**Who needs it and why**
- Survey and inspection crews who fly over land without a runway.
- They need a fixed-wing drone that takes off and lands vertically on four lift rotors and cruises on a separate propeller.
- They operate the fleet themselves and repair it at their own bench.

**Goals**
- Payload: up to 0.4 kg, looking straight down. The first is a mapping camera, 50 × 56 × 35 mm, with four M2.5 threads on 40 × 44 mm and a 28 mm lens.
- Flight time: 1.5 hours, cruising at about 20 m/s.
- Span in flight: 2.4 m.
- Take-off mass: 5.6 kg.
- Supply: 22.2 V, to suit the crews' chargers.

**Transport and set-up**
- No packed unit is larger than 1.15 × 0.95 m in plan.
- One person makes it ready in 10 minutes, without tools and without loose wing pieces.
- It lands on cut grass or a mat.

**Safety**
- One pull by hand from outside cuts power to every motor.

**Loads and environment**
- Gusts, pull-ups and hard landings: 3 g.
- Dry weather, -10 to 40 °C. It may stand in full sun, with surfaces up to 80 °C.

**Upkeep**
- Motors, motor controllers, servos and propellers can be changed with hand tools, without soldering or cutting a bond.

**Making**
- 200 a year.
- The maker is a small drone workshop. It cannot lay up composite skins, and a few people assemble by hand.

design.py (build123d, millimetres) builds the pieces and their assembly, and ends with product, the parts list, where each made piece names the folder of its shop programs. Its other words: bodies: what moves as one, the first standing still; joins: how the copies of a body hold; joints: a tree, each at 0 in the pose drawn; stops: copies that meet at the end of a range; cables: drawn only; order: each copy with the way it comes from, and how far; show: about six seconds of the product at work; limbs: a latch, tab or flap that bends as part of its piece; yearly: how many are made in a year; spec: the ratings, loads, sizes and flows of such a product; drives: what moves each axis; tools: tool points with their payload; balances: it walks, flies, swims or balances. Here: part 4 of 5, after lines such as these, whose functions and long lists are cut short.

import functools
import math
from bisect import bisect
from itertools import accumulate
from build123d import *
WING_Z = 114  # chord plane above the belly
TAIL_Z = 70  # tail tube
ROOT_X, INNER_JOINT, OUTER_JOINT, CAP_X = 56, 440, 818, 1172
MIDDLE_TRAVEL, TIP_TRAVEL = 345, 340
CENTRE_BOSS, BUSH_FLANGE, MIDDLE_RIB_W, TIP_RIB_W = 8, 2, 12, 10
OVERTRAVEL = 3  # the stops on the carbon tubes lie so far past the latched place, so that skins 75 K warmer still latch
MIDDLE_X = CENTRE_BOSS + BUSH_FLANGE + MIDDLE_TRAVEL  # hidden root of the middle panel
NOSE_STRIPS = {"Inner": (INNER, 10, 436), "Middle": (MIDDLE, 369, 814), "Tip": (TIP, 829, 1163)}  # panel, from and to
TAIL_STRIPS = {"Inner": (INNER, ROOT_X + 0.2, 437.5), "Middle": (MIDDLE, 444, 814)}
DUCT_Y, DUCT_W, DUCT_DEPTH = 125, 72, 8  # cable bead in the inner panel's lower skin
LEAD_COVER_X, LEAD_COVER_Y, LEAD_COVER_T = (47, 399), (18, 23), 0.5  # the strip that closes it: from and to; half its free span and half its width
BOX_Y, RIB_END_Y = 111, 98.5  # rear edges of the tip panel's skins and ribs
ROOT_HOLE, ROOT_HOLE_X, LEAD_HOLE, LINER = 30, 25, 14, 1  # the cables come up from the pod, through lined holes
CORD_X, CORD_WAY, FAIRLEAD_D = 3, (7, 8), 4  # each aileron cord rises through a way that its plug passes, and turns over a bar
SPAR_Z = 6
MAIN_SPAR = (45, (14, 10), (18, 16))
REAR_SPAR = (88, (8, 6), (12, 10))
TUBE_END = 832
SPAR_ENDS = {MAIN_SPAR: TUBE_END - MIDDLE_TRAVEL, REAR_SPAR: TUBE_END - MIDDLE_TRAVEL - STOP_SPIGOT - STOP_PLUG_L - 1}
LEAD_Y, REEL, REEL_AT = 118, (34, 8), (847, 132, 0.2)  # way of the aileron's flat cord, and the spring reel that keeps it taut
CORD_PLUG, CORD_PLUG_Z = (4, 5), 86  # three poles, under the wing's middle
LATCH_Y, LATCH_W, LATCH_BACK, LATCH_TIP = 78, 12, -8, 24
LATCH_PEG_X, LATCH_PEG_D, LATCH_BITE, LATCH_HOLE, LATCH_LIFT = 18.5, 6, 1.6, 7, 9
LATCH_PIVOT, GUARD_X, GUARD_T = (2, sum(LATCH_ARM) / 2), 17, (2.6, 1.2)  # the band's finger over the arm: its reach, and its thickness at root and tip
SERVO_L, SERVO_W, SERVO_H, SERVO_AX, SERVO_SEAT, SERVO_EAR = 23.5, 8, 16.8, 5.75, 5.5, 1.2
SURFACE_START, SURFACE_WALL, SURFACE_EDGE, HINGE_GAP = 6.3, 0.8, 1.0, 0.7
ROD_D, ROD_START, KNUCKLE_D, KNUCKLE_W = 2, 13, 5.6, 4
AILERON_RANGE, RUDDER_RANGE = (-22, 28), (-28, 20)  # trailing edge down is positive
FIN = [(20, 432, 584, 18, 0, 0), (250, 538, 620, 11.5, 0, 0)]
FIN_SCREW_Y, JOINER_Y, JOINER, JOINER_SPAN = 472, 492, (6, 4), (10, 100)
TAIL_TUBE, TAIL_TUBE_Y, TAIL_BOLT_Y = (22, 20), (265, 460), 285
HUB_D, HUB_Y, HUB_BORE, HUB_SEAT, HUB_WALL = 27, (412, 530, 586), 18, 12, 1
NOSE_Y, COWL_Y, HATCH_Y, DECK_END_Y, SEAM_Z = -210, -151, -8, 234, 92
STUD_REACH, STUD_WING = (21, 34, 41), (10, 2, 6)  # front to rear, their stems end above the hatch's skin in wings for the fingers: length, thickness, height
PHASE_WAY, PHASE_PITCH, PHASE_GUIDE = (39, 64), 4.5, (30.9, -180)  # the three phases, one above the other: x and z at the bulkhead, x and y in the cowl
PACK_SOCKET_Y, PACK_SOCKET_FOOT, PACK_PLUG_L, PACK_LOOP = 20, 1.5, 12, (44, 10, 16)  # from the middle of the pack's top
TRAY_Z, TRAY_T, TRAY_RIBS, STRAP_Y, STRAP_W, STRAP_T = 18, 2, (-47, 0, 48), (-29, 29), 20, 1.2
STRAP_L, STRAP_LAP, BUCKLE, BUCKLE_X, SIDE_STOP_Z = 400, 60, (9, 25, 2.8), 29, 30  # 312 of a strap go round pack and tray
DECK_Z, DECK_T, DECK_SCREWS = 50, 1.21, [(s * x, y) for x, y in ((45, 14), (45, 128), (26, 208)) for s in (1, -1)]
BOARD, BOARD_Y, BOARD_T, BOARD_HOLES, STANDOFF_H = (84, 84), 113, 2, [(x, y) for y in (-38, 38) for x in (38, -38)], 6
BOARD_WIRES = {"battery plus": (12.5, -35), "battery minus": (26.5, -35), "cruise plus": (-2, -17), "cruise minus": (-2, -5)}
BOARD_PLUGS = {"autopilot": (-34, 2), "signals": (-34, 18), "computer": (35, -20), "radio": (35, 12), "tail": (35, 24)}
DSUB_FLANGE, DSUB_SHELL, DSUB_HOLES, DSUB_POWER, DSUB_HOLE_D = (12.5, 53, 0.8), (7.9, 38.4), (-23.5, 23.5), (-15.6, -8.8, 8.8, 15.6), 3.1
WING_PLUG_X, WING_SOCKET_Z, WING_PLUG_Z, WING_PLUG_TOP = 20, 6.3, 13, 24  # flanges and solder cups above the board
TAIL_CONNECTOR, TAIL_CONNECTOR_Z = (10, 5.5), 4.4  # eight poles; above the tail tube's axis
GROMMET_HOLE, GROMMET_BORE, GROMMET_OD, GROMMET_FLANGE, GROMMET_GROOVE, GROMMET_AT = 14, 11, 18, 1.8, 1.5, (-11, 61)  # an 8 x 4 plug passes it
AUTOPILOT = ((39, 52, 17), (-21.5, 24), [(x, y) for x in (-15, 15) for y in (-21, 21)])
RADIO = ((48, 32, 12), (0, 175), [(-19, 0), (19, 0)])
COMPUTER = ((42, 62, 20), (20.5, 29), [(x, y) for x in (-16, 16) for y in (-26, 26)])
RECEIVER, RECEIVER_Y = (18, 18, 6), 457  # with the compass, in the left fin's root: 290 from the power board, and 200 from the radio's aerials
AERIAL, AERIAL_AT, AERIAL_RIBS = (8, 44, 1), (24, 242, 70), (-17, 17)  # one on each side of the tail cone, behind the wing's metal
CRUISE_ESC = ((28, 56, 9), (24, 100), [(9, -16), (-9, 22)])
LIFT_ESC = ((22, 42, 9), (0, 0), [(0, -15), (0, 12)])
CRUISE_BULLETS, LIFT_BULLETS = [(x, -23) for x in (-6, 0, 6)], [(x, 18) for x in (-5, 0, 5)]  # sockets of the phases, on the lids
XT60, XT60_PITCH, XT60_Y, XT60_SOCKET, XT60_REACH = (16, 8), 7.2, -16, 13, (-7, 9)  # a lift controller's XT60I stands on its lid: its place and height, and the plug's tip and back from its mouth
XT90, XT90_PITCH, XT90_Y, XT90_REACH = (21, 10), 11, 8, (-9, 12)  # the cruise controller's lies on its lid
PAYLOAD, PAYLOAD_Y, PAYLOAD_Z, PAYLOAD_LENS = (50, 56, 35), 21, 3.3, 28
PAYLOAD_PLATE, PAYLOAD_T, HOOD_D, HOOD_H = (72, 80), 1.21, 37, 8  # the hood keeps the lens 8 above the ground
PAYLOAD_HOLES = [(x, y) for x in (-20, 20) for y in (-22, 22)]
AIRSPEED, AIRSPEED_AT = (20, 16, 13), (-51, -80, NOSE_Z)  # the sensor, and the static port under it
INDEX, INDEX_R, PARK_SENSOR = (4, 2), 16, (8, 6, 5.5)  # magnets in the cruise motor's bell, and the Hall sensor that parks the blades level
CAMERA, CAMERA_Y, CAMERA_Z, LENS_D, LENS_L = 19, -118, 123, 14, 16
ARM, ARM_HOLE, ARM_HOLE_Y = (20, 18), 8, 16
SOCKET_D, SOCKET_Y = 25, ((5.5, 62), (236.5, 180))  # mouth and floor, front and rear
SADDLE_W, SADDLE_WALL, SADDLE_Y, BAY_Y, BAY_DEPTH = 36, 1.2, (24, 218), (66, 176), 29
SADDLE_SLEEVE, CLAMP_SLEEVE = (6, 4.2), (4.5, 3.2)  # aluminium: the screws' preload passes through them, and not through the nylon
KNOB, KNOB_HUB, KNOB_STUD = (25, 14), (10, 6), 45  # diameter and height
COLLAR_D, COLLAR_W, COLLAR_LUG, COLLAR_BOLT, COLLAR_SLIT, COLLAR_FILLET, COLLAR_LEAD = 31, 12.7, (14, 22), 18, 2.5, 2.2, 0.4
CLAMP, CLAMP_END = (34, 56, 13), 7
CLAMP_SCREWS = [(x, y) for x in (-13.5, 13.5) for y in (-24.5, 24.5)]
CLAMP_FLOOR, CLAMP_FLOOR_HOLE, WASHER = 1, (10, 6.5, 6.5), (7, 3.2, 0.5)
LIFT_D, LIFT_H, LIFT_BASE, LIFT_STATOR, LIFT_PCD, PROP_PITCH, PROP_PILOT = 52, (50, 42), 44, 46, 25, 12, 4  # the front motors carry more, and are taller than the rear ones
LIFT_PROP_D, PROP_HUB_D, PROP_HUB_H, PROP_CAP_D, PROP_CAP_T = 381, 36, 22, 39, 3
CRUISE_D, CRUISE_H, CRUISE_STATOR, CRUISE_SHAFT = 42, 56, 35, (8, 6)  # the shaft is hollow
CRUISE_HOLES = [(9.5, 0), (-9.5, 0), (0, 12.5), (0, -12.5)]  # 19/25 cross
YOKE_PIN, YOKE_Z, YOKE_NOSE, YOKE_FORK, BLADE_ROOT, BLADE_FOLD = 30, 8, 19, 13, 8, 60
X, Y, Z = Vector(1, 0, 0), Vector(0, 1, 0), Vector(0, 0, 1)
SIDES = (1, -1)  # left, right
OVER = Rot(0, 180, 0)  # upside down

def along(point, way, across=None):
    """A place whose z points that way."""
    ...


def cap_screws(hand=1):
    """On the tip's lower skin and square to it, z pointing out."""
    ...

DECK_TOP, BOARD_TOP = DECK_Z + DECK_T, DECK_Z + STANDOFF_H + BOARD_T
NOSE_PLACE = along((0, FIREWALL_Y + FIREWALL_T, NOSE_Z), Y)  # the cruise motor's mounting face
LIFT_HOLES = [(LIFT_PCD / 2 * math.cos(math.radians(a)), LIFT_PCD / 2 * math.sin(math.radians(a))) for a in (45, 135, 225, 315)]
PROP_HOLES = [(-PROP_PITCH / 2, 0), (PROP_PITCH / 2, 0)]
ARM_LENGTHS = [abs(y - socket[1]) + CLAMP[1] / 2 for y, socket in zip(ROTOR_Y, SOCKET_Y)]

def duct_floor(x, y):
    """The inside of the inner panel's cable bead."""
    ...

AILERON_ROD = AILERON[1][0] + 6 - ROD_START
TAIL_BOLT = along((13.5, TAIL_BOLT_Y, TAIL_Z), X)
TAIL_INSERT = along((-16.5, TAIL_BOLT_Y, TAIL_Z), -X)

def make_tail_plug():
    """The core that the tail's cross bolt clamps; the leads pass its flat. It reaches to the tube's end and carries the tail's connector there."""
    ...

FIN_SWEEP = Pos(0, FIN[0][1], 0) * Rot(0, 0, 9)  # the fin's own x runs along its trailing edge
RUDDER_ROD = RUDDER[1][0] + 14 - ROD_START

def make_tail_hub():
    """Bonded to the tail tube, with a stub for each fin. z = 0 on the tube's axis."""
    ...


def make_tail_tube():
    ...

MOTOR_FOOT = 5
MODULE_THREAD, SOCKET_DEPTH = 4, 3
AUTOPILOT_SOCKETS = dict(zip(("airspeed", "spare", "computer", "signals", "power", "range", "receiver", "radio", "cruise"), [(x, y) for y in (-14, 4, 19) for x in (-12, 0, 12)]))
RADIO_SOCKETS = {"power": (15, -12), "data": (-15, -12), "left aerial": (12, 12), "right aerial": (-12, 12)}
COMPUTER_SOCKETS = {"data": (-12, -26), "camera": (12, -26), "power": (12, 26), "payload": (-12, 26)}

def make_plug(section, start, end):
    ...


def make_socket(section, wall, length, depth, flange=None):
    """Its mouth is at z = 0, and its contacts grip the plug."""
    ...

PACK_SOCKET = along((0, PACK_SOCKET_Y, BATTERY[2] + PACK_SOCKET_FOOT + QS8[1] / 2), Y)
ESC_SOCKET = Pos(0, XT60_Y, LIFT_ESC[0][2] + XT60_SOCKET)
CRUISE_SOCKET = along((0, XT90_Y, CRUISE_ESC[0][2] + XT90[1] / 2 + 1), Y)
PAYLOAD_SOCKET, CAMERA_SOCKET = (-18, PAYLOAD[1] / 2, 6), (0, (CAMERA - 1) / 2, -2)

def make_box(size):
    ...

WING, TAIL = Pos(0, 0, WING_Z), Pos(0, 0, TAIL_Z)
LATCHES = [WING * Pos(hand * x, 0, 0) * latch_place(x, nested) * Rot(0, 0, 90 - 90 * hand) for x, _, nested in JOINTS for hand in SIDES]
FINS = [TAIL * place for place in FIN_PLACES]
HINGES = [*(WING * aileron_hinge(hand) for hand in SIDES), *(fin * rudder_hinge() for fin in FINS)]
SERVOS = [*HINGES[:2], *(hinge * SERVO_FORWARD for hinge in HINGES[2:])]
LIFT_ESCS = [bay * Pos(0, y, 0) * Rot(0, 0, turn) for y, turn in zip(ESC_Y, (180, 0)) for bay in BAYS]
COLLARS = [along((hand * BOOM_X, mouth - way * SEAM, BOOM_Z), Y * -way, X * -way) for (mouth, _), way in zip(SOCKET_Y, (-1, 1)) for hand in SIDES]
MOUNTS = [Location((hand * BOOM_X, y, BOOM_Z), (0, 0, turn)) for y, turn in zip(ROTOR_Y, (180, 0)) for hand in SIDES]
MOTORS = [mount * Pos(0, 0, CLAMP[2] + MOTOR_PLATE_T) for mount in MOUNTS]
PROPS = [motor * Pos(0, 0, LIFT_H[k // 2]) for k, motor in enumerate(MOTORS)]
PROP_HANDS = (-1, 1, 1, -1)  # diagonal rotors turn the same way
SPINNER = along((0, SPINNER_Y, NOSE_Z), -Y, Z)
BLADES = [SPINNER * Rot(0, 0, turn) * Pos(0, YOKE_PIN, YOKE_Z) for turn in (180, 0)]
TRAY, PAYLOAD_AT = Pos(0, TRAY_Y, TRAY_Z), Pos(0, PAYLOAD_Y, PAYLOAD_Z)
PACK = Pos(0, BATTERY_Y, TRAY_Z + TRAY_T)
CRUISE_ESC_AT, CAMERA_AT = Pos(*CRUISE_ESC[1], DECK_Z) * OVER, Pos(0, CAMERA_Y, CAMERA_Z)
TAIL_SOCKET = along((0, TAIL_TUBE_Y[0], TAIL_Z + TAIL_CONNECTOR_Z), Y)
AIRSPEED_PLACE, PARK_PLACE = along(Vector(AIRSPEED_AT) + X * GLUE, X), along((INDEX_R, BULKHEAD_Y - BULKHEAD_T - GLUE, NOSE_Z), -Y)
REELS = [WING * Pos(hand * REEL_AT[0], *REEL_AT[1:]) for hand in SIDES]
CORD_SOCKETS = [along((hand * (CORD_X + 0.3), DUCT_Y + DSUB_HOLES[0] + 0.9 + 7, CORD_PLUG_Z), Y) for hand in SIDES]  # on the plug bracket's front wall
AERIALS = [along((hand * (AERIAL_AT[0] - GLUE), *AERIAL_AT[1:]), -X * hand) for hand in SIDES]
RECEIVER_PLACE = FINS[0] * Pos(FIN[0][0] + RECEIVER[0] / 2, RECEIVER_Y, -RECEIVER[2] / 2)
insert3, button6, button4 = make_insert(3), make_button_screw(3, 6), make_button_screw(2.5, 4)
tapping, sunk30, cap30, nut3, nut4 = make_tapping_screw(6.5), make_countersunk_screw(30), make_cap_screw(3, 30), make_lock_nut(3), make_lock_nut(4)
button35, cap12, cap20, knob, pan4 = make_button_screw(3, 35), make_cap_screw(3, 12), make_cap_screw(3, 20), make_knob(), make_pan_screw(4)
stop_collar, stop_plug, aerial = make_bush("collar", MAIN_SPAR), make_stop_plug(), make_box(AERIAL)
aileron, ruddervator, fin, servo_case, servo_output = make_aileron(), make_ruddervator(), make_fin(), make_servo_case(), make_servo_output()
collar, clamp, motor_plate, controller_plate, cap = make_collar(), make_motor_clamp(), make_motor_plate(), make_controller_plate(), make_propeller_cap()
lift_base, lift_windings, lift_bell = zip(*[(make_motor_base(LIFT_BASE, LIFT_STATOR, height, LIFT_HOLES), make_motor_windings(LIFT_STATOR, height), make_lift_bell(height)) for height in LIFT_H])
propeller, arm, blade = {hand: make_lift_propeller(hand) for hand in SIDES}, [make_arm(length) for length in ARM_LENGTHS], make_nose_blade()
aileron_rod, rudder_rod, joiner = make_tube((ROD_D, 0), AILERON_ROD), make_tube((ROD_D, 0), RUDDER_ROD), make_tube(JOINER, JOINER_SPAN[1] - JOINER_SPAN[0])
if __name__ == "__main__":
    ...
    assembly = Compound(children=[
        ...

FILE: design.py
        *[mount * Pos(x, y, -CLAMP[2] - WASHER[2]) * OVER * nut3 for mount in MOUNTS for x, y in CLAMP_SCREWS],  # Clamp nut
        *[motor * lift_base[0] for motor in MOTORS[:2]],  # Front motor base
        *[motor * lift_windings[0] for motor in MOTORS[:2]],  # Front motor windings
        *[motor * lift_bell[0] for motor in MOTORS[:2]],  # Front motor bell
        *[motor * lift_base[1] for motor in MOTORS[2:]],  # Rear motor base
        *[motor * lift_windings[1] for motor in MOTORS[2:]],  # Rear motor windings
        *[motor * lift_bell[1] for motor in MOTORS[2:]],  # Rear motor bell
        *[mount * Pos(x, y, CLAMP[2]) * OVER * button6 for mount in MOUNTS for x, y in LIFT_HOLES],  # Lift motor screw
        *[place * propeller[hand] for place, hand in zip(PROPS, PROP_HANDS) if hand < 0],  # Clockwise propeller
        *[place * propeller[hand] for place, hand in zip(PROPS, PROP_HANDS) if hand > 0],  # Anticlockwise propeller
        *[place * Pos(0, 0, PROP_HUB_H) * cap for place in PROPS],  # Propeller cap
        *[place * Pos(x, y, PROP_HUB_H + PROP_CAP_T) * sunk30 for place in PROPS for x, y in PROP_HOLES],  # Propeller screw
        along((0, TAIL_TUBE_Y[0], TAIL_Z), Y) * make_tail_tube(),  # Tail tube-1
        along((0, TAIL_BOLT_Y, TAIL_Z), Y) * make_tail_plug(),  # Tail plug-1
        TAIL_SOCKET * make_socket(TAIL_CONNECTOR, 1.2, 12, 7, (-2.8, -1.55)),  # Tail socket-1
        TAIL_SOCKET * make_plug(TAIL_CONNECTOR, -7, 8),  # Tail connector-1

        TAIL_INSERT * insert3,  # Tail insert-1
        TAIL_BOLT * cap30,  # Tail bolt-1
        TAIL * make_tail_hub(),  # Tail hub-1
        *[place * FIN_SWEEP * fin for place in FINS],  # Fin
        RECEIVER_PLACE * make_box(RECEIVER),  # Satellite receiver-1
        *[place * along((JOINER_SPAN[0], JOINER_Y, 0), X) * joiner for place in FINS],  # Fin joiner
        *[place * along((FIN[0][0], FIN_SCREW_Y, 0), -X) * insert3 for place in FINS],  # Fin insert
        *[place * along((HUB_SEAT, FIN_SCREW_Y, 0), -X) * cap12 for place in FINS],  # Fin screw
        *[hinge * ruddervator for hinge in HINGES[2:]],  # Ruddervator
        *[hinge * Pos(0, 0, ROD_START) * rudder_rod for hinge in HINGES[2:]],  # Ruddervator rod
    ])


# The product
HANDS = (("left", 1, 1), ("right", 2, -1))  # name, number of the copy, sign of x
ROTORS = ("front left", "front right", "rear left", "rear right")
PROP_COPIES = ("Clockwise propeller-1", "Anticlockwise propeller-1", "Anticlockwise propeller-2", "Clockwise propeller-2")
SURFACES = (("left aileron", "left tip", "Aileron-1"), ("right aileron", "right tip", "Aileron-2"), ("left ruddervator", "frame", "Ruddervator-1"), ("right ruddervator", "frame", "Ruddervator-2"))
GREY, BLACK, CARBON = "#414143 plastic", "#121213 plastic", "#17171a plastic"
ABOVE, BELOW, AHEAD, BEHIND, LEFT, RIGHT = (0, 0, 1), (0, 0, -1), (0, -1, 0), (0, 1, 0), (1, 0, 0), (-1, 0, 0)


def xyz(v):
    return [round(c, 4) for c in v]


def spot(place, *point):
    return xyz((place * Pos(*point)).position)


def way_of(place, *way):
    return xyz((place * Pos(*way)).position - place.position)


def copies(name, *numbers):
    return [f"{name}-{k}" for k in numbers]


def share(name, k, each):
    """The copies that belong to the k-th of several like groups."""
    return copies(name, *range(each * (k - 1) + 1, each * k + 1))


def seam_strips(panel, k):
    return [f"{panel} {seam} strip-{k}" for seam, panels in (("nose", NOSE_STRIPS), ("tail", TAIL_STRIPS)) if panel in panels]


def servo_copies(k):
    """Case and output of the k-th control surface's servo."""
    return [f"Wing servo {part}-{k}" if k < 3 else f"Servo {part}-{k - 2}" for part in ("case", "output")]


def made(material, finish, *names, **more):
    return {name: {"folder": name.lower().replace(" ", "_"), "material": material, "finish": finish, **more} for name in names}


def standard(size, *names, finish="blackened steel"):
    return {name: {"bought": size, "finish": finish} for name in names}


def unit(name, material, finish, grams, threads=None, **more):
    return {"bought": name, "material": material, "finish": finish, "grams": grams, **({"threads": threads} if threads else {}), **more}


def tapped(d, holes, start, end):
    return [{"male": False, "d": d, "pitch": {2: 0.4, 2.5: 0.45, 3: 0.5}[d], "from": [x, y, start], "to": [x, y, end]} for x, y in holes]


def carbon(sizes, length):
    name = f"carbon fibre tube {sizes[0]} x {sizes[1]}, ground outside" if sizes[1] else f"carbon fibre rod {sizes[0]}"
    return unit(f"{name}, {length:g} long", "carbon fibre", CARBON, round(1.55e-3 * math.pi / 4 * (sizes[0] ** 2 - sizes[1] ** 2) * length, 1))


def spacer(sizes, length):
    return unit(f"anodised aluminium round spacer {sizes[0]:g} x {sizes[1]:g}, plain, {length:g} long", "aluminium 6061", "black anodised", round(2.7e-3 * math.pi / 4 * (sizes[0] ** 2 - sizes[1] ** 2) * length, 2))


def module(name, sizes, grams, finish="black anodised"):
    return unit(name, "aluminium", finish, grams, tapped(2.5, sizes[2], 0, MODULE_THREAD))


def both(*names):
    return [f"{name} {side}" for name in names for side, _, _ in HANDS]


FRONT_MOTOR = "brushless outrunner motor 52 x 50, 400 KV, 25.2 V, 40 A, shaft 4"
REAR_MOTOR = "brushless outrunner motor 52 x 42, 450 KV, 25.2 V, 35 A, shaft 4"
CRUISE_MOTOR = "brushless outrunner motor 42 x 56, 330 KV, 25.2 V, 55 A, hollow shaft 8 x 6"
SERVO, WING_SERVO = (f"servo 8 mm, metal gears, 6 V, 0.5 N m, 0.12 s, 4 mm spline, {lugs}" for lugs in ("upright lugs", "flat lugs"))
FOLDING_HUB = "folding propeller hub 60 x 8 with 8 mm through collet and vented spinner"

pieces = {
    **made("ASA", GREY, *both("Pod side")),
    **made("PA12", GREY, "Cowl", "Hatch", "Wing cradle", "Fin", "Aileron", "Ruddervator", *both("Trailing edge", "Servo hatch", "Aileron spar", "Tip cap")),
    **made("PA12", BLACK, "Latch", "Stop plug", "Tail plug", "Root band", "Centre rib", "Tip rib", "Motor clamp", "Tail hub", "Bulkhead", "Lens hood", "Plug bracket",
           *both("Middle rib", "Hoop", "Plug holder", "Inner band", "Outer band", "Saddle")),
    **made("ASA", GREY, *(f"{panel} nose strip" for panel in NOSE_STRIPS), *(f"{panel} tail strip" for panel in TAIL_STRIPS), "Centre tail strip", "Lead cover"),
    **made("ASA", GREY, "Centre cover", *both(*(f"{panel} {face} skin" for panel in ("Middle", "Tip") for face in ("upper", "lower")))),
    **made("aluminium 5052-H32", "#414143 paint", *both("Inner upper skin", "Inner lower skin")),
    **made("PA6", "#e8e2d0 plastic", "Main slider", "Rear slider", "Main root bush", "Rear root bush", "Main rib bush", "Rear rib bush", "Stop collar"),
    **made("PC", "clear", "Battery tray"),
    **made("aluminium 5052-H32", "aluminium", "Avionics deck", "Camera bracket", "Firewall"),
    **made("aluminium 5052-H32", "black anodised", "Motor plate", "Controller plate", "Payload plate", "End frame"),
    **made("aluminium 6061-T6", "black anodised", "Propeller cap"),
    **made("aluminium 6061-T6", "black anodised", "Collar", threads=[{"male": False, "d": 3, "pitch": 0.5, "from": [-COLLAR_SLIT / 2, COLLAR_BOLT, COLLAR_W / 2], "to": [-COLLAR_LUG[0] / 2, COLLAR_BOLT, COLLAR_W / 2]}]),
    **made("FR4", "green plastic", "Power board"),
    "Main spar": carbon(MAIN_SPAR[1], 2 * SPAR_ENDS[MAIN_SPAR]), "Rear spar": carbon(REAR_SPAR[1], 2 * SPAR_ENDS[REAR_SPAR]),
    "Main tube": carbon(MAIN_SPAR[2], TUBE_END - MIDDLE_X), "Rear tube": carbon(REAR_SPAR[2], TUBE_END - MIDDLE_X),
    "Front arm": carbon(ARM, ARM_LENGTHS[0]), "Rear arm": carbon(ARM, ARM_LENGTHS[1]), "Tail tube": carbon(TAIL_TUBE, TAIL_TUBE_Y[1] - TAIL_TUBE_Y[0]),
    "Fin joiner": carbon(JOINER, JOINER_SPAN[1] - JOINER_SPAN[0]), "Aileron rod": carbon((ROD_D, 0), AILERON_ROD), "Ruddervator rod": carbon((ROD_D, 0), RUDDER_ROD),
    "Front motor base": unit(FRONT_MOTOR, "aluminium 7075", "black anodised", 28, tapped(3, LIFT_HOLES, 0, MOTOR_FOOT)),
    "Front motor windings": unit(FRONT_MOTOR, "copper on silicon steel", "copper", 118),
    "Front motor bell": unit(FRONT_MOTOR, "aluminium and steel", "black anodised", 99, tapped(3, PROP_HOLES, LIFT_H[0], LIFT_H[0] - 7)),
    "Rear motor base": unit(REAR_MOTOR, "aluminium 7075", "black anodised", 26, tapped(3, LIFT_HOLES, 0, MOTOR_FOOT)),
    "Rear motor windings": unit(REAR_MOTOR, "copper on silicon steel", "copper", 82),
    "Rear motor bell": unit(REAR_MOTOR, "aluminium and steel", "black anodised", 70, tapped(3, PROP_HOLES, LIFT_H[1], LIFT_H[1] - 7)),
    "Cruise motor base": unit(CRUISE_MOTOR, "aluminium 7075", "black anodised", 24, tapped(3, CRUISE_HOLES, 0, MOTOR_FOOT)),
    "Cruise motor windings": unit(CRUISE_MOTOR, "copper on silicon steel", "copper", 145),
    "Cruise motor bell": unit(CRUISE_MOTOR, "aluminium and steel", "black anodised", 116),
    "Clockwise propeller": unit("carbon propeller 15 x 5.5, clockwise", "carbon fibre", CARBON, 32),
    "Anticlockwise propeller": unit("carbon propeller 15 x 5.5, anticlockwise", "carbon fibre", CARBON, 32),
    "Propeller yoke": unit(FOLDING_HUB, "aluminium 7075", "grey anodised", 28),
    "Spinner": unit(FOLDING_HUB, "aluminium 6061", "#4a4a4c paint", 13),
    "Folding blade": unit("carbon folding propeller blade 18 x 10, 8 mm root", "carbon fibre", CARBON, 22),
    "Servo case": unit(SERVO, "aluminium", "black anodised", 8), "Servo output": unit(SERVO, "steel", "steel", 1),
    "Wing servo case": unit(WING_SERVO, "aluminium", "black anodised", 8), "Wing servo output": unit(WING_SERVO, "steel", "steel", 1),
    "Servo horn": unit("short servo horn for a 4 mm spline", "aluminium", "black anodised", 0.4),
    "Cord reel": unit("spring reel 34 x 8 with 0.9 m of flat three-core cord, 1 A", "ABS", "black plastic", 12),
    "Lift controller": module("brushless speed controller 50 A, 25.2 V, with XT60I and bullet sockets", LIFT_ESC, 24),
    "Cruise controller": module("brushless speed controller 80 A, 25.2 V, with propeller parking, XT90 and bullet sockets", CRUISE_ESC, 42),
    "Autopilot": module("autopilot with damped inertial sensors and barometer, 5 V 2.5 W", AUTOPILOT, 45, "#d86a1e paint"),
    "Data radio": module("data and video radio with two aerial sockets, 5 V 4 W", RADIO, 30),
    "Mission computer": module("mission computer, 12 to 26 V 10 W", COMPUTER, 75),
    "Satellite receiver": unit("satellite receiver with compass, 18 x 18, 5 V 0.3 W", "ceramic and FR4", "white plastic", 6),
    "Aerial": unit("self-adhesive strip dipole 2.4 GHz, 44 x 8, with its coaxial lead", "FR4", "black plastic", 1),
    "Payload camera": module("mapping camera module, 5 V 3 W", (PAYLOAD, None, PAYLOAD_HOLES), 180),
    "Pilot camera": unit("pilot-view camera 19 mm, 5 V 1 W", "ABS", "black plastic", 9, [{"male": False, "d": 2, "pitch": 0.4, "from": [s * CAMERA / 2, 0, 0], "to": [s * (CAMERA / 2 - 4), 0, 0]} for s in SIDES]),
    "Range sensor": unit("laser range sensor, 5 V 0.4 W", "ABS", "black plastic", 6),
    "Airspeed probe": unit("bent pitot tube 3 x 2", "stainless steel", "stainless steel", 4),
    "Airspeed sensor": unit("airspeed sensor with its static port underneath, 5 V 0.1 W", "ABS", "black plastic", 4),
    "Parking sensor": unit("Hall sensor for propeller parking, 5 V", "ABS", "black plastic", 0.5),
    "Battery": unit("lithium-ion pack, six pouch cells, 22.2 V 17 Ah, 170 A, with 125 A slow fuse, protection, thermistor, QS8 socket and lifting loop", "lithium-ion cells in shrink sleeve", "#24509a plastic", 1500),
    "Battery plug": unit("anti-spark battery plug QS8-S, 110 A, 300 A peak", "PA6", "black plastic", 16),
    "Battery pad": unit("self-adhesive foam pad 42 x 72 x 2", "foam", "black rubber", 0.6),
    "Lift fuse": unit("surface-mount fuse 11 x 5, 50 A, 32 V", "ceramic", "white plastic", 0.6), "Cruise fuse": unit("surface-mount fuse 11 x 5, 60 A, 32 V", "ceramic", "white plastic", 0.6),
    "Wing socket": unit("D-sub socket 9W4 for a board, four 40 A contacts", "steel and PBT", "zinc steel", 11), "Wing plug": unit("D-sub plug 9W4, four 40 A contacts", "steel and PBT", "zinc steel", 10),
    "Boom plug": unit("plug XT60I with signal pin, 30 A, 60 A peak", "PA6", "yellow plastic", 3.5),
    "Cruise plug": unit("plug XT90, 45 A, 90 A peak", "PA6", "yellow plastic", 7),
    "Cord socket": unit("three-pole latching socket, 1.25 mm, 1 A", "PA6", "white plastic", 0.3), "Cord plug": unit("three-pole latching plug, 1.25 mm, 1 A", "PA6", "white plastic", 0.2),
    **{f"{row} hatch stud": unit(f"stud 3 mm with wing head, made to length, {reach} under the wing, push to lock and quarter turn to open", "steel", "blackened steel", grams)
       for row, reach, grams in zip(("Front", "Middle", "Rear"), STUD_REACH, (2.3, 3, 3.4))},
    "Hatch receptacle": unit("press-in spring clip for a 3 mm quarter-turn stud", "spring steel", "zinc steel", 0.2, flexible=True),
    "Saddle sleeve": spacer(SADDLE_SLEEVE, SADDLE_W), "Clamp sleeve": spacer(CLAMP_SLEEVE, 2 * CLAMP[2]),
    "Tail socket": unit("eight-pole panel socket, 2 mm, 3 A", "PA6", "black plastic", 1.5), "Tail connector": unit("eight-pole plug, 2 mm, 3 A", "PA6", "black plastic", 1),
    "Saddle bolt": unit("star knob screw 25, M4 x 45", "PA6 on steel", "black plastic", 9, [{"male": True, "d": 4, "pitch": 0.7, "from": [0, 0, 0], "to": [0, 0, -KNOB_STUD]}]),
    "Battery strap": unit(f"hook-and-loop battery strap {STRAP_W} x {STRAP_L}, with buckle", "webbing", "black fabric", 6, flexible=True),
    "Grommet": unit("rubber grommet for a 14 mm hole, 14 x 11, 1.5 mm panel", "rubber", "black rubber", 0.8, flexible=True),
    "Keeper": unit("steel counter disc for magnets, 16 x 2", "mild steel", "zinc steel", 3.1),
    "Arming socket": unit("socket QS8 for a board, lying, 110 A, 300 A peak", "PA6", "black plastic", 16), "Arming key": unit("anti-spark loop key QS8-S, 110 A, 300 A peak", "PA6", "red plastic", 20),
    # The machine screws on motors, propellers, collars, stops and wing carry a nylon locking patch, which is not drawn
    **standard("INSERT M3x4", "Cowl insert", "Deck insert", "Belly insert", "Wing insert", "Tail insert", "Fin insert", "Stop insert", finish="brass"),
    **standard("DIN6799 1.9", "Stud clip"), **standard("BEARING 683", "Pitot bearing inner ring", "Pitot bearing outer ring", finish="steel"),
    **standard("ISO7380 M3x35", "Clamp screw", finish="stainless steel"), **standard("STANDOFF M3x6", "Standoff", finish="stainless steel"),
    **standard("MAGNET 10x15", "Magnet", finish="nickel"), **standard("MAGNET 4x2", "Index magnet", finish="nickel"),
    **standard("ISO2338 3x24", "Clamp pin", finish="steel"), **standard("ISO7089 M3", "Clamp washer"),
    **standard("ISO4762 M3x12", "Collar screw"), **standard("ISO4762 M3x12", "Fin screw", finish="stainless steel"),  # beside the compass
    **standard("ISO4762 M3x30", "Tail bolt"), **standard("ISO7045 M2x4", "Camera screw"),
    **standard("ISO7380 M2.5x4", "Module screw", "Cruise controller screw", "Lift controller screw"), **standard("ISO7380 M2.5x12", "Payload screw"), **standard("ISO7380 M3x8", "Cowl screw", "Stop screw"),
    **standard("ISO7380 M3x6", "Deck screw", "Board screw", "Belly screw", "Wing screw", "Lift motor screw", "Cruise motor screw"),
    **standard("ISO4762 M3x20", "Blade screw"), **standard("ISO10511 M3", "Blade nut", "Clamp nut"), **standard("ISO10511 M4", "Saddle nut"), **standard("ISO10642 M3x30", "Propeller screw"),
    **standard("TAPPING 2.2x6.5", "Bracket screw", "Sensor screw", "Plug screw", "Servo screw", "Wing servo screw", "Servo hatch screw", "Tip cap screw", "Plate screw"),
}

bodies, joins, joints, stops, limbs, drives = {"frame": ["Pod side left-1"]}, [], [], [], [], []


def join(how, first, *others):
    joins.extend([first, other, how] for other in others)


def put(names, way=None, travel=20):
    return {"put": [names] if isinstance(names, str) else names, **({"from": xyz(way), "travel": travel} if way else {})}


def group(name, way, travel, *steps):
    """Built aside, then put in."""
    return [{"group": name, "steps": list(steps)}, put("@" + name, way, travel)]


join("glue", "Pod side left-1", "Pod side right-1")
join("glue", "Battery tray-1", "Pod side left-1", "Pod side right-1")
for side, k, _ in HANDS:
    join("press", f"Pod side {side}-1", *copies("Hatch receptacle", k, k + 2, k + 4), *copies("Deck insert", k, k + 2, k + 4), *share("Belly insert", 3 - k, 2))
    join("glue", f"Pod side {side}-1", f"Aerial-{k}")
STUD_COPIES = [f"{row} hatch stud-{k}" for row in ("Front", "Middle", "Rear") for k in (1, 2)]
for k, stud_copy in enumerate(STUD_COPIES, 1):
    join("snap", f"Hatch receptacle-{k}", stud_copy)
join("press", "Pod side right-1", "Tail insert-1")
join("glue", "Cowl-1", "Firewall-1")
join("press", "Cowl-1", *share("Cowl insert", 1, 4))
join("press", "Avionics deck-1", *share("Standoff", 1, 4))
join("press", "Wing cradle-1", *share("Wing insert", 1, 4))
join("glue", "Centre rib-1", "Main spar-1", "Rear spar-1")
join("glue", "Centre cover-1", "Inner upper skin left-1", "Inner upper skin right-1")
join("glue", "Bulkhead-1", "Pod side left-1", "Pod side right-1", "Parking sensor-1", "Battery pad-1")
join("snap", "Bulkhead-1", "Airspeed probe-1")
join("glue", "Fin-1", "Satellite receiver-1")
join("glue", "Pod side right-1", "Airspeed sensor-1", "Tail socket-1")
join("glue", "Plug bracket-1", "Inner lower skin left-1", "Inner lower skin right-1", *copies("Cord socket", 1, 2))
join("glue", "Tail plug-1", "Tail connector-1")
join("solder", "Power board-1", "Arming socket-1", *copies("Wing socket", 1, 2), "Cruise fuse-1", *share("Lift fuse", 1, 4))
join("glue", "Tail tube-1", "Tail hub-1", "Tail plug-1")
join("press", "Arming socket-1", "Arming key-1")  # all plugs are gripped by sprung contacts and pull out by hand
join("press", "Tail socket-1", "Tail connector-1")
join("press", "Battery-1", "Battery plug-1")
join("press", "Cruise controller-1", "Cruise plug-1")
for strap_copy in copies("Battery strap", 1, 2):
    join("tie", strap_copy, "Battery-1", "Battery tray-1")  # drawn tight through a buckle and closed by hook and loop

# Cruise drive
bodies["nose propeller"] = ["Cruise motor bell-1", "Propeller yoke-1", "Pitot bearing outer ring-1", "Spinner-1", *copies("Blade screw", 1, 2), *copies("Blade nut", 1, 2), *copies("Index magnet", 1, 2)]
join("glue", "Cruise motor bell-1", *copies("Index magnet", 1, 2))
join("clamp", "Propeller yoke-1", "Cruise motor bell-1")  # with the blades in line with the index magnets
join("glue", "Propeller yoke-1", "Pitot bearing outer ring-1")  # with retaining compound
join("press", "Airspeed probe-1", "Pitot bearing inner ring-1")  # a push fit, which a hand draws off with the yoke
joints.append({"name": "cruise", "type": "hinge", "on": "frame", "moves": "nose propeller", "at": spot(SPINNER, 0, 0, 0), "axis": AHEAD})
drives.append({"joint": "cruise", "by": ["Cruise motor base-1", "Cruise motor bell-1"], "rated": 0.9, "peak": 1.5, "speed": 7300 * 6})
for k, place in enumerate(BLADES, 1):
    bodies[f"blade {k}"] = [f"Folding blade-{k}"]
    joints.append({"name": f"fold {k}", "type": "hinge", "on": "nose propeller", "moves": f"blade {k}", "at": spot(place, 0, 0, 0), "axis": way_of(place, -1, 0, 0), "range": [0, BLADE_FOLD], "holds_by": "load"})

# Lift rotors
for k, name in enumerate(ROTORS, 1):
    end, side = name.split()
    base, bell = (f"{end.title()} motor {part}-{2 - k % 2}" for part in ("base", "bell"))
    rated, peak, speed = (0.7, 0.9, 8900) if end == "front" else (0.5, 0.7, 10000)
    bodies[f"{name} rotor"] = [bell, PROP_COPIES[k - 1], f"Propeller cap-{k}", *share("Propeller screw", k, 2)]
    joints.append({"name": f"{name} lift", "type": "hinge", "on": "frame", "moves": f"{name} rotor", "at": spot(MOTORS[k - 1], 0, 0, 0), "axis": [0, 0, PROP_HANDS[k - 1]]})
    drives.append({"joint": f"{name} lift", "by": [base, bell], "rated": rated, "peak": peak, "speed": speed * 6})
    join("glue", f"Motor clamp-{k}", f"{end.title()} arm-{2 - k % 2}", *share("Clamp sleeve", k, 4))
    join("clamp", f"Collar-{k}", f"Saddle {side}-1")  # and the socket closes on the arm
    join("glue", f"Plug holder {side}-1", f"Boom plug-{k}")
    join("press", f"Lift controller-{k}", f"Boom plug-{k}")

# Wing slides and their latches
for side, k, hand in HANDS:
    inner, middle, tip = ([f"{panel} {face} skin {side}-1" for face in ("upper", "lower")] for panel in ("Inner", "Middle", "Tip"))
    rib, edge, spar_copy, cap_copy = (f"{name} {side}-1" for name in ("Middle rib", "Trailing edge", "Aileron spar", "Tip cap"))
    laps = {panel: seam_strips(panel, k) for panel in NOSE_STRIPS}
    bodies[f"{side} middle"] = [rib, *middle, *laps["Middle"], f"Outer band {side}-1", *(f"{spar} {name}-{k}" for spar in ("Main", "Rear") for name in ("tube", "root bush", "slider")),
                                *(f"Stop {name}-{k + 2}" for name in ("plug", "insert", "collar", "screw")), f"Latch-{k + 2}", f"Magnet-{k}"]
    bodies[f"{side} tip"] = [*copies("Tip rib", k, k + 2), *tip, edge, spar_copy, cap_copy, *copies("Main rib bush", k, k + 2), *copies("Rear rib bush", k, k + 2),
                             f"Aileron rod-{k}", f"Wing servo case-{k}", *share("Wing servo screw", k, 2), f"Servo hatch {side}-1", *share("Servo hatch screw", k, 2), f"Cord reel-{k}", f"Keeper-{k + 2}", *laps["Tip"],
                             *share("Tip cap screw", k, 2)]
    for spar in ("Main", "Rear"):
        join("glue", f"{spar} tube-{k}", f"{spar} root bush-{k}", f"{spar} slider-{k}", rib)
        for n in (k, k + 2):
            join("glue", f"Tip rib-{n}", f"{spar} rib bush-{n}")
    for tube, n in (("Main spar-1", k), (f"Rear tube-{k}", k + 2)):
        join("glue", tube, f"Stop plug-{n}")
        join("press", f"Stop plug-{n}", f"Stop insert-{n}")
    for first, other in ((rib, f"Magnet-{k}"), (f"Servo hatch {side}-1", f"Cord reel-{k}"), (f"End frame-{k}", f"Inner band {side}-1"),
                         ("Centre rib-1", f"Keeper-{k}"), (f"Tip rib-{k}", f"Keeper-{k + 2}"), (inner[1], f"Lead cover-{k}"), (inner[1], f"Plug holder {side}-1")):
        join("glue", first, other)
    for skins, *holders in ((inner, "Centre rib-1", "Wing cradle-1", f"Root band-{k}", f"End frame-{k}", f"Inner band {side}-1", f"Hoop {side}-1", "Centre tail strip-1", *laps["Inner"]),
                            (middle, rib, f"Outer band {side}-1", *laps["Middle"]),
                            (tip, *copies("Tip rib", k, k + 2), edge, spar_copy, *laps["Tip"])):
        join("glue", *skins)
        for holder in holders:
            join("glue", holder, *skins)
    join("glue", spar_copy, edge)
    join("press", f"Cord socket-{k}", f"Cord plug-{k}")
    join("glue", f"Saddle {side}-1", *share("Saddle sleeve", k, 2), *share("Saddle nut", k, 2))
    join("press", f"Wing socket-{k}", f"Wing plug-{k}")
    join("press", f"Fin-{k}", f"Fin insert-{k}")
    join("glue", f"Fin-{k}", f"Fin joiner-{k}", f"Ruddervator rod-{k}")
    for name, on, n, x, travel, band, skin, out, home in (
            ("middle", "frame", k, INNER_JOINT, MIDDLE_TRAVEL, "Inner", middle[0], (f"Main slider-{k}", f"Stop collar-{k}"), (f"Main root bush-{k}", "Centre rib-1")),
            ("tip", f"{side} middle", k + 2, OUTER_JOINT, TIP_TRAVEL, "Outer", tip[0], (f"Rear rib bush-{k + 2}", f"Stop collar-{k + 2}"), (f"Main rib bush-{k}", rib))):
        slide, catch, latch_at = f"{side} {name} slide", f"{side} {name} latch", LATCHES[n - 1]
        join("glue", f"{band} band {side}-1", f"Latch-{n}")
        limbs.append({"name": catch, "of": f"Latch-{n}", "box": [[LATCH_PIVOT[0], -LATCH_W, -10], [LATCH_TIP + 1, LATCH_W, 10]], "at": spot(latch_at, LATCH_PIVOT[0], 0, LATCH_PIVOT[1]), "axis": way_of(latch_at, 0, -1, 0), "range": [0, LATCH_LIFT]})
        joints.append({"name": slide, "type": "slide", "on": on, "moves": f"{side} {name}", "at": [hand * x, MAIN_SPAR[0], WING_Z + SPAR_Z], "axis": [hand, 0, 0], "range": [-travel, OVERTRAVEL],
                       "after": {catch: LATCH_LIFT}, "holds_by": [f"Latch-{n}", skin]})  # the latch holds it drawn out; stowed, the magnet holds it
        stops += [{"joint": slide, "at": OVERTRAVEL, "between": out}, {"joint": slide, "at": -travel, "between": home}, {"joint": catch, "at": LATCH_LIFT, "between": (catch, f"{band} band {side}-1")}]

# Control surfaces; positive is trailing edge down
for k, ((name, on, flap), hinge) in enumerate(zip(SURFACES, HINGES), 1):
    bodies[name] = [flap, f"Servo horn-{k}", servo_copies(k)[1]]
    join("glue", flap, f"Servo horn-{k}")
    join("press", f"Servo horn-{k}", servo_copies(k)[1])  # splined, without play
    joints.append({"name": name, "type": "hinge", "on": on, "moves": name, "at": spot(hinge, 0, 0, SURFACE_START), "axis": way_of(hinge, 0, 0, (-1) ** k), "range": AILERON_RANGE if k < 3 else RUDDER_RANGE})
    drives.append({"joint": name, "by": servo_copies(k), "rated": 0.3, "peak": 0.5, "speed": 500})


def flap_steps(k, rod, travel):
    """A control surface with its horn, then its hinge rod."""
    (name, _, flap), hinge = SURFACES[k - 1], HINGES[k - 1]
    return [*group(f"{name} with horn", way_of(hinge, 1, 0, 0), 30, put(flap), put(f"Servo horn-{k}", way_of(hinge, 0, 0, -1))), put(rod, way_of(hinge, 0, 0, 1), travel)]


def lower_skin(side, k, panel, *more):
    return group(f"{side} {panel.lower()} lower skin", Vector(0, -0.4, -1).normalized(), 40, put(f"{panel} lower skin {side}-1"), put(seam_strips(panel, k), ABOVE), *more)


def stop_plug(n, out):
    return group(f"stop plug {n}", out, 20, put(f"Stop plug-{n}"), put(f"Stop insert-{n}", out))


def inner_steps(side, k, hand):
    """The boom's leads are laid in the bead, and shut in under their cover."""
    out = (hand, 0, 0)
    return [put(f"Keeper-{k}", out), *stop_plug(k, out), *lower_skin(side, k, "Inner", put(f"Lead cover-{k}", ABOVE)), {"put": [f"Hoop {side}-1"], "path": [[0, 2, 1.2], [hand * 140, 0, 0]]}]


def panel_steps(side, k, hand):
    """The middle and the tip panel are built aside, slid on and stopped by a screw each; they come off again the same way, with their latches lifted."""
    out, inward, hinge = (hand, 0, 0), (-hand, 0, 0), HINGES[k - 1]
    pair = lambda name, n=k: [f"Main {name}-{n}", f"Rear {name}-{n}"]
    stop = lambda n: [put(f"Stop collar-{n}", out, 360), put(f"Stop screw-{n}", out, 360)]  # the screws lie at the open tip when the wing is stowed
    middle = group(f"{side} middle panel", out, 150, put(f"Middle rib {side}-1"), put(f"Magnet-{k}", out), put(pair("tube"), out), put(pair("slider"), inward, 140), put(pair("root bush"), inward, 25),
                   *stop_plug(k + 2, out), *lower_skin(side, k, "Middle"), put(f"Middle upper skin {side}-1", ABOVE, 50))
    rib = lambda n, way, *more: group(f"tip rib {n}", ABOVE, 30, put(f"Tip rib-{n}"), put(pair("rib bush", n), way), *more)
    aileron_unit = group(f"{side} aileron", ABOVE, 50, put(f"Aileron spar {side}-1"), *flap_steps(k, f"Aileron rod-{k}", 300), put(f"Trailing edge {side}-1", inward, 70),
                         {"put": servo_copies(k), "path": [way_of(hinge, 0, 0, -18), way_of(hinge, 10.3, 0, 0), [0, 0, -30]]})
    servo_cover = [put(share("Wing servo screw", k, 2), way_of(hinge, 0, -hand, 0), 30), *group(f"{side} servo hatch", BELOW, 20, put(f"Servo hatch {side}-1"), put(f"Cord reel-{k}", ABOVE)),
                   put(share("Servo hatch screw", k, 2), BELOW)]
    tip = group(f"{side} tip panel", out, 135, put(f"Tip lower skin {side}-1"), put(seam_strips("Tip", k), ABOVE), *rib(k, inward, put(f"Keeper-{k + 2}", inward)), *rib(k + 2, out),
                *aileron_unit, put(f"Tip upper skin {side}-1", ABOVE, 50), *servo_cover)
    return [*middle, *stop(k), put(f"Latch-{k}", ABOVE), put(f"End frame-{k}", out, 410), put(f"Inner band {side}-1", out, 410),
            *tip, *stop(k + 2), put(f"Latch-{k + 2}", ABOVE), put(f"Outer band {side}-1", out, 380), put(f"Tip cap {side}-1", out),
            *(put(screw, way_of(place, 0, 0, 1)) for screw, place in zip(share("Tip cap screw", k, 2), cap_screws(hand))),
            put(f"Plug holder {side}-1", BELOW), put(copies("Boom plug", k, k + 2), BELOW, 25)]


def boom_steps(side, k, hand):
    """Lifted straight up, a boom plugs itself in; its knobs' holes only meet when both plugs are home."""
    def arm_steps(n, name, way):
        motor = group(f"lift motor {n}", ABOVE, 45, put(f"Motor plate-{n}"), put(share("Clamp screw", n, 4), ABOVE, 40),
                      put([f"{name} motor {part}-{k}" for part in ("base", "windings", "bell")], ABOVE), put(share("Lift motor screw", n, 4), BELOW))
        return [put(f"Collar-{n}", way, 30), *group(f"arm {n}", way, 80, put(f"{name} arm-{k}"), put(f"Motor clamp-{n}", way, 65), put(f"Clamp pin-{n}", ABOVE, 30), put(share("Clamp sleeve", n, 4), ABOVE, 30),
                                                    *motor, put(share("Clamp washer", n, 4), BELOW), put(share("Clamp nut", n, 4), BELOW))]
    controllers = group(f"{side} controllers", BELOW, 25, put(f"Controller plate-{k}"), put(copies("Lift controller", k, k + 2), ABOVE), put(share("Lift controller screw", k, 2) + share("Lift controller screw", k + 2, 2), BELOW))
    return [*group(f"{side} boom", BELOW, 70, put(f"Saddle {side}-1"), *controllers, put(share("Plate screw", k, 4), BELOW), *arm_steps(k, "Front", AHEAD), *arm_steps(k + 2, "Rear", BEHIND),
                   put(share("Saddle sleeve", k, 2), (hand, 0, 0), 40), put(share("Saddle nut", k, 2), (-hand, 0, 0)), *(put(f"Collar screw-{n}", way_of(COLLARS[n - 1], 1, 0, 0), 30) for n in (k, k + 2))),
            put(share("Saddle bolt", k, 2), (hand, 0, 0), 55)]


def fin_steps(side, k, hand):
    out, back = way_of(FINS[k - 1], 1, 0, 0), way_of(HINGES[k + 1], 0, 0, -1)
    inward = [-c for c in out]
    return [*group(f"{side} fin", out, 30, put(f"Fin-{k}"), put(f"Fin insert-{k}", inward), *[put("Satellite receiver-1", inward, 25)] * (hand > 0), *flap_steps(k + 2, f"Ruddervator rod-{k}", 240),
                   put(servo_copies(k + 2), back, 50), put(share("Servo screw", k, 2), back, 50), put(f"Fin joiner-{k}", inward, 100)), put(f"Fin screw-{k}", inward, 45)]


# All the pod's leads are plugged while the deck lies open. Wing, booms and tail connect as they are pushed home, and the payload's and the pilot camera's leads reach out of their openings.
order = [
    put("Pod side left-1"), put(["Tail socket-1", "Aerial-1"], RIGHT), put(copies("Hatch receptacle", 1, 3, 5), BELOW, 6),
    *group("bulkhead", RIGHT, 60, put("Bulkhead-1"), put("Parking sensor-1", AHEAD), put("Battery pad-1", BEHIND)),
    *group("right side", RIGHT, 60, put("Pod side right-1"), put(["Airspeed sensor-1", "Aerial-2"], LEFT, 60), put(copies("Hatch receptacle", 2, 4, 6), BELOW, 6)),
    put(share("Deck insert", 1, 6), ABOVE, 60), put(share("Belly insert", 1, 4), BELOW), put("Tail insert-1", RIGHT), put("Airspeed probe-1", AHEAD),
    *group("nose", AHEAD, 105, put("Cowl-1"), put(share("Cowl insert", 1, 4), BEHIND), put("Firewall-1", BEHIND, 70),
           put([f"Cruise motor {part}-1" for part in ("base", "windings", "bell")], BEHIND, 90), put(copies("Index magnet", 1, 2), BEHIND), put(share("Cruise motor screw", 1, 4), AHEAD)),
    put(share("Cowl screw", 1, 4), BEHIND),
    put(["Battery tray-1", "Range sensor-1"], ABOVE, 100), put(copies("Sensor screw", 1, 2), ABOVE, 100),
    *group("avionics", ABOVE, 70, put("Avionics deck-1"), put(share("Standoff", 1, 4), BELOW), put("Grommet-1", ABOVE), put("Cruise controller-1", BELOW), put(copies("Cruise controller screw", 1, 2), ABOVE),
           put(["Autopilot-1", "Data radio-1", "Mission computer-1"], ABOVE), put(share("Module screw", 1, 10), BELOW),
           *group("board", ABOVE, 20, put("Power board-1"), put(["Cruise fuse-1", *share("Lift fuse", 1, 4)], ABOVE), put("Arming socket-1", ABOVE), put(copies("Wing socket", 1, 2), ABOVE)), put(share("Board screw", 1, 4), ABOVE), put("Cruise plug-1", BEHIND)),
    put(share("Deck screw", 1, 6), ABOVE, 60),
    *group("wing", ABOVE, 50, put("Centre rib-1"), put(["Main spar-1", "Rear spar-1"], LEFT, 580), *inner_steps(*HANDS[0]), *inner_steps(*HANDS[1]),
           put("Centre tail strip-1", ABOVE), *(put(skin + "-1", ABOVE, 50) for skin in both("Inner upper skin")),
           *group("cradle", LEFT, 560, put("Wing cradle-1"), put(copies("Wing insert", 1, 3), LEFT), put(copies("Wing insert", 2, 4), RIGHT)),
           put("Centre cover-1", ABOVE), put("Root band-1", LEFT, 450), put("Root band-2", RIGHT, 450), *panel_steps(*HANDS[0]), *panel_steps(*HANDS[1]),
           put("Plug bracket-1", BELOW, 30), put(copies("Wing plug", 1, 2), BELOW), put(share("Plug screw", 1, 4), BELOW), put(copies("Cord socket", 1, 2), BELOW, 25), put(copies("Cord plug", 1, 2), BEHIND, 8)),
    put(copies("Wing screw", 1, 3), LEFT), put(copies("Wing screw", 2, 4), RIGHT),
    *boom_steps(*HANDS[0]), *boom_steps(*HANDS[1]),
    *group("tail", BEHIND, 65, put("Tail hub-1"), put("Tail tube-1", AHEAD, 60), *group("tail plug", AHEAD, 35, put("Tail plug-1"), put("Tail connector-1", ABOVE)), *fin_steps(*HANDS[0]), *fin_steps(*HANDS[1])),
    put("Tail bolt-1", LEFT, 45),
    *group("payload", BELOW, 55, put("Payload plate-1"), put("Lens hood-1", ABOVE), put("Payload camera-1", ABOVE), put(share("Payload screw", 1, 4), BELOW)),
    put(share("Belly screw", 1, 4), BELOW),
    put("Battery-1", ABOVE, 120),
    {"put": copies("Battery strap", 1, 2), "in_place": "tied"},  # the straps are laid under the tray before it is bonded, and closed over the pack
    put("Battery plug-1", BEHIND, 12),
    *group("hatch", ABOVE, 60, put("Hatch-1"),
           {"group": "camera", "steps": [put("Camera bracket-1"), put("Pilot camera-1", ABOVE), put("Camera screw-1", LEFT), put("Camera screw-2", RIGHT)]},
           {"put": ["@camera"], "path": [[0, 1, 0], [0, 0, -45]]}, put(copies("Bracket screw", 1, 2), BELOW, 30),
           put(STUD_COPIES, ABOVE, 50), put(copies("Stud clip", 1, 3, 5), RIGHT, 10), put(copies("Stud clip", 2, 4, 6), LEFT, 10)),
    put(list(PROP_COPIES), ABOVE), put(share("Propeller cap", 1, 4), ABOVE), put(share("Propeller screw", 1, 8), ABOVE, 40),
    put(["Propeller yoke-1", "Spinner-1"], AHEAD, 35), put(["Pitot bearing inner ring-1", "Pitot bearing outer ring-1"], AHEAD), put("Folding blade-1", LEFT), put("Folding blade-2", RIGHT),
    put("Blade screw-1", BELOW, 25), put("Blade screw-2", ABOVE, 25), put("Blade nut-1", ABOVE), put("Blade nut-2", BELOW),
    put("Arming key-1", RIGHT, 30),
]


def lead(d, colour, *corners, bodies=()):
    """A cable along straight runs, bent at each corner to a little over three diameters' radius. The last runs lie on the bodies named."""
    points, radius = [Vector(c) for c in corners], 3.05 * d
    ways = [(b - a).normalized() for a, b in zip(points, points[1:])]
    owners = ["frame"] * (len(points) - len(bodies)) + list(bodies)
    through = [(owners[0], points[0], ways[0])]
    for owner, corner, before, after in zip(owners[1:], points[1:], ways, ways[1:]):
        reach = max(radius * math.tan(math.radians(before.get_angle(after)) / 2), 2)
        through += [(owner, corner - before * reach, before), (owner, corner + after * reach, after)]
    through.append((owners[-1], points[-1], ways[-1]))
    return {"d": d, "finish": f"{colour} rubber", "through": [[owner, xyz(point), xyz(way)] for owner, point, way in through]}


def on_board(name):
    x, y = {**BOARD_WIRES, **BOARD_PLUGS}[name]
    return x, BOARD_Y + y, BOARD_TOP


def socket_of(unit_sizes, sockets, name):
    (_, _, height), (x, y), _ = unit_sizes
    return x + sockets[name][0], y + sockets[name][1], DECK_TOP + height - SOCKET_DEPTH


def pilot_socket(name):
    return socket_of(AUTOPILOT, AUTOPILOT_SOCKETS, name)


def level(point, z):
    return point[0], point[1], z


def arch(d, start, end, z, colour="black"):
    return lead(d, colour, start, level(start, z), level(end, z), end)


def in_duct(x, y):
    """On the floor of the inner panel's cable bead, under its cover."""
    return x, y, WING_Z + duct_floor(x, y) + 1.9


def wing_pin(hand, y):
    return hand * WING_PLUG_X, DUCT_Y + y, BOARD_TOP + WING_PLUG_TOP

def lift_leads(k, name):
    """Supply and signal from the wing's plug to one lift controller, down the plug holder, and its three phases along the arm."""
    hand, way, controller, leads = (1 if "left" in name else -1), (-1 if "front" in name else 1), LIFT_ESCS[k], []
    for d, colour, pin, lane, x in ((3, "red", DSUB_POWER[3], 6.6, XT60_PITCH / 2), (3, "black", DSUB_POWER[2], 3.4, -XT60_PITCH / 2), (1.6, "white", 2.8, 0.9, 0)):
        start, y = wing_pin(hand, way * pin), DUCT_Y + way * lane
        end, rise = spot(controller * ESC_SOCKET, x, 0, XT60_REACH[1]), in_duct(hand * (ROOT_HOLE_X + 5), y)
        leads.append(lead(d, colour, start, level(start, start[2] + 4.5), level(rise, rise[2] + 0.6), in_duct(hand * ROOT_X, y), in_duct(hand * LEAD_COVER_X[1], y), level(in_duct(end[0], y), rise[2] + 3.2), level(end, end[2] + 4), end))
    for bullet, (x, z, y) in zip(LIFT_BULLETS, ((-1.6, -4.65, -0.9), (0, -7.35, 1.8), (1.6, -4.65, -0.9))):  # under the saddle's sleeve
        start, (u, v, w) = spot(controller, *bullet, LIFT_ESC[0][2] - SOCKET_DEPTH), spot(MOUNTS[k], x, ARM_HOLE_Y + y, z)
        leads.append(lead(3, "black", start, level(start, w), (u, SOCKET_Y[way > 0][1] + way * 4, w), (u, v, w), (u, v, MOTORS[k].position.Z + MOTOR_FOOT + 1.5)))
    return leads


def aileron_leads(side, k, hand):
    """From the wing's plug to the cord's socket. The flat cord is latched in there, turns over the centre rib's bar, and runs taut to its reel in the tip panel.
    A short lead, slack for the hatch, joins the reel's slip ring to the servo."""
    start, x, socket, (u, v, z), r = wing_pin(hand, 0), hand * CORD_X, CORD_SOCKETS[k - 1], spot(REELS[k - 1], 0, 0, REEL[1] / 2), REEL[0] / 2
    end, bend = (spot(SERVOS[k - 1], 12, 0, SERVO_SEAT - SERVO_H - s) for s in (0, 5))
    side_pin = spot(socket, hand * (CORD_PLUG[0] / 2 + 0.7), 0, -4)
    return [lead(0.8, "orange", start, level(start, CORD_PLUG_Z), (hand * 12, start[1], CORD_PLUG_Z), (hand * 12, *side_pin[1:]), side_pin),
            lead(0.8, "orange", (x, spot(socket, 0, 0, 3)[1], CORD_PLUG_Z), (x, LEAD_Y, CORD_PLUG_Z), (x, LEAD_Y, z), (hand * (MIDDLE_X + MIDDLE_RIB_W / 2), LEAD_Y, z), (u - hand * math.sqrt(r * r - (v - LEAD_Y) ** 2), LEAD_Y, z),
                 bodies=[f"{side} middle", f"{side} tip"]),
            lead(0.8, "orange", (u, v - r, z), (u, RIB_END_Y + 6, z), (bend[0], RIB_END_Y + 6, z), bend, end, bodies=[f"{side} tip"] * 5)]


def rudder_lead(k, hand):
    x, y, z = spot(TAIL_SOCKET, hand * 1.6, 0, 8)
    return lead(2.5, "orange", (x, y, z), (x, TAIL_TUBE_Y[1], z), spot(SERVOS[k + 1], 6, 0, -42), spot(SERVOS[k + 1], 6, 0, SERVO_SEAT - SERVO_H))


def receiver_leads():
    """From the fin through hub and tube to the tail's connector, and from its socket to the autopilot."""
    start, turn = (spot(FINS[0], x, RECEIVER_Y + 7.5, 0) for x in (FIN[0][0], 5.5))
    end, back = spot(TAIL_SOCKET, 3.9, 0, 8), spot(TAIL_SOCKET, -3, 0, -12)
    return [lead(1.6, "black", start, turn, (end[0], TAIL_TUBE_Y[1] - 20, end[2]), end),
            lead(2, "black", pilot_socket("receiver"), level(pilot_socket("receiver"), 74.5), (-38, 72, 74.5), (-38, 152, 74.5), (back[0], 225, back[2]), back)]


def aerial_lead(side, k, hand):
    start, end = socket_of(RADIO, RADIO_SOCKETS, f"{side} aerial"), spot(AERIALS[k - 1], -AERIAL[0] / 2, 0, AERIAL[2] / 2)
    return lead(1.2, "black", start, level(start, end[2]), (end[0], end[1] - 12, end[2]), end)


def cruise_supply(colour, name, hand, x, y, z):
    """Down from the board through the deck's window, and round a loop of slack to the controller's plug: plus to the XT90's flat side, minus to its cut corners."""
    start, end = level(on_board(name), DECK_Z + STANDOFF_H), spot(CRUISE_ESC_AT * CRUISE_SOCKET, hand * XT90_PITCH / 2, 0, XT90_REACH[1])
    return lead(4, colour, start, level(start, z), (x, 126, z), (x, y, z), (end[0], y, end[2]), end)


def battery_lead(colour, name, x):
    start, end = spot(PACK * PACK_SOCKET, x, 0, PACK_PLUG_L), on_board(name)
    return lead(6.3, colour, start, (x, -30, start[2]), (end[0], 22, 91), level(end, 91), end)


def cruise_phase(k):
    """Down from the controller, along the left wall, and through the bulkhead's slot and the cowl's eye."""
    start, (x, z), up = spot(CRUISE_ESC_AT, *CRUISE_BULLETS[k], CRUISE_ESC[0][2] - SOCKET_DEPTH), PHASE_WAY, (1 - k) * PHASE_PITCH
    return lead(4, "black", start, level(start, 23.5 + up), (x, 52, 23.5 + up), (x, -115, z + up), (x, COWL_Y - 5, z + up), (CRUISE_D / 2 + 2, NOSE_PLACE.position.Y + 2.6, z + up))


def down_through(start, z, x, y):
    """From a socket over to the deck's grommet."""
    return start, level(start, z), (GROMMET_AT[0] + x, GROMMET_AT[1] + y, z)


def along_board(start, x, end):
    return lead(2, "black", start, level(start, 74.5), (x, 72, 74.5), (x, 152, 74.5), level(end, 74.5), end)


def computer_socket(name):
    return socket_of(COMPUTER, COMPUTER_SOCKETS, name)


CRUISE_SIGNAL, RANGE_LEAD, PAYLOAD_LEAD = down_through(pilot_socket("cruise"), 73, 2.5, -2), down_through(pilot_socket("range"), 77, -2.5, -2), down_through(computer_socket("payload"), 80, 0, 2.5)
ESC_Z, CAMERA_START, PAYLOAD_END = DECK_Z - CRUISE_ESC[0][2] / 2, Vector(spot(CAMERA_AT, *CAMERA_SOCKET)), Vector(spot(PAYLOAD_AT * Pos(0, 0, HOOD_H), *PAYLOAD_SOCKET))
PARK_START, HOSE_END, AIRSPEED_START = spot(PARK_PLACE, PARK_SENSOR[0] / 2, 0, PARK_SENSOR[2] / 2), *(spot(AIRSPEED_PLACE, s * AIRSPEED[0] / 2, 0, 7) for s in (-1, 1))
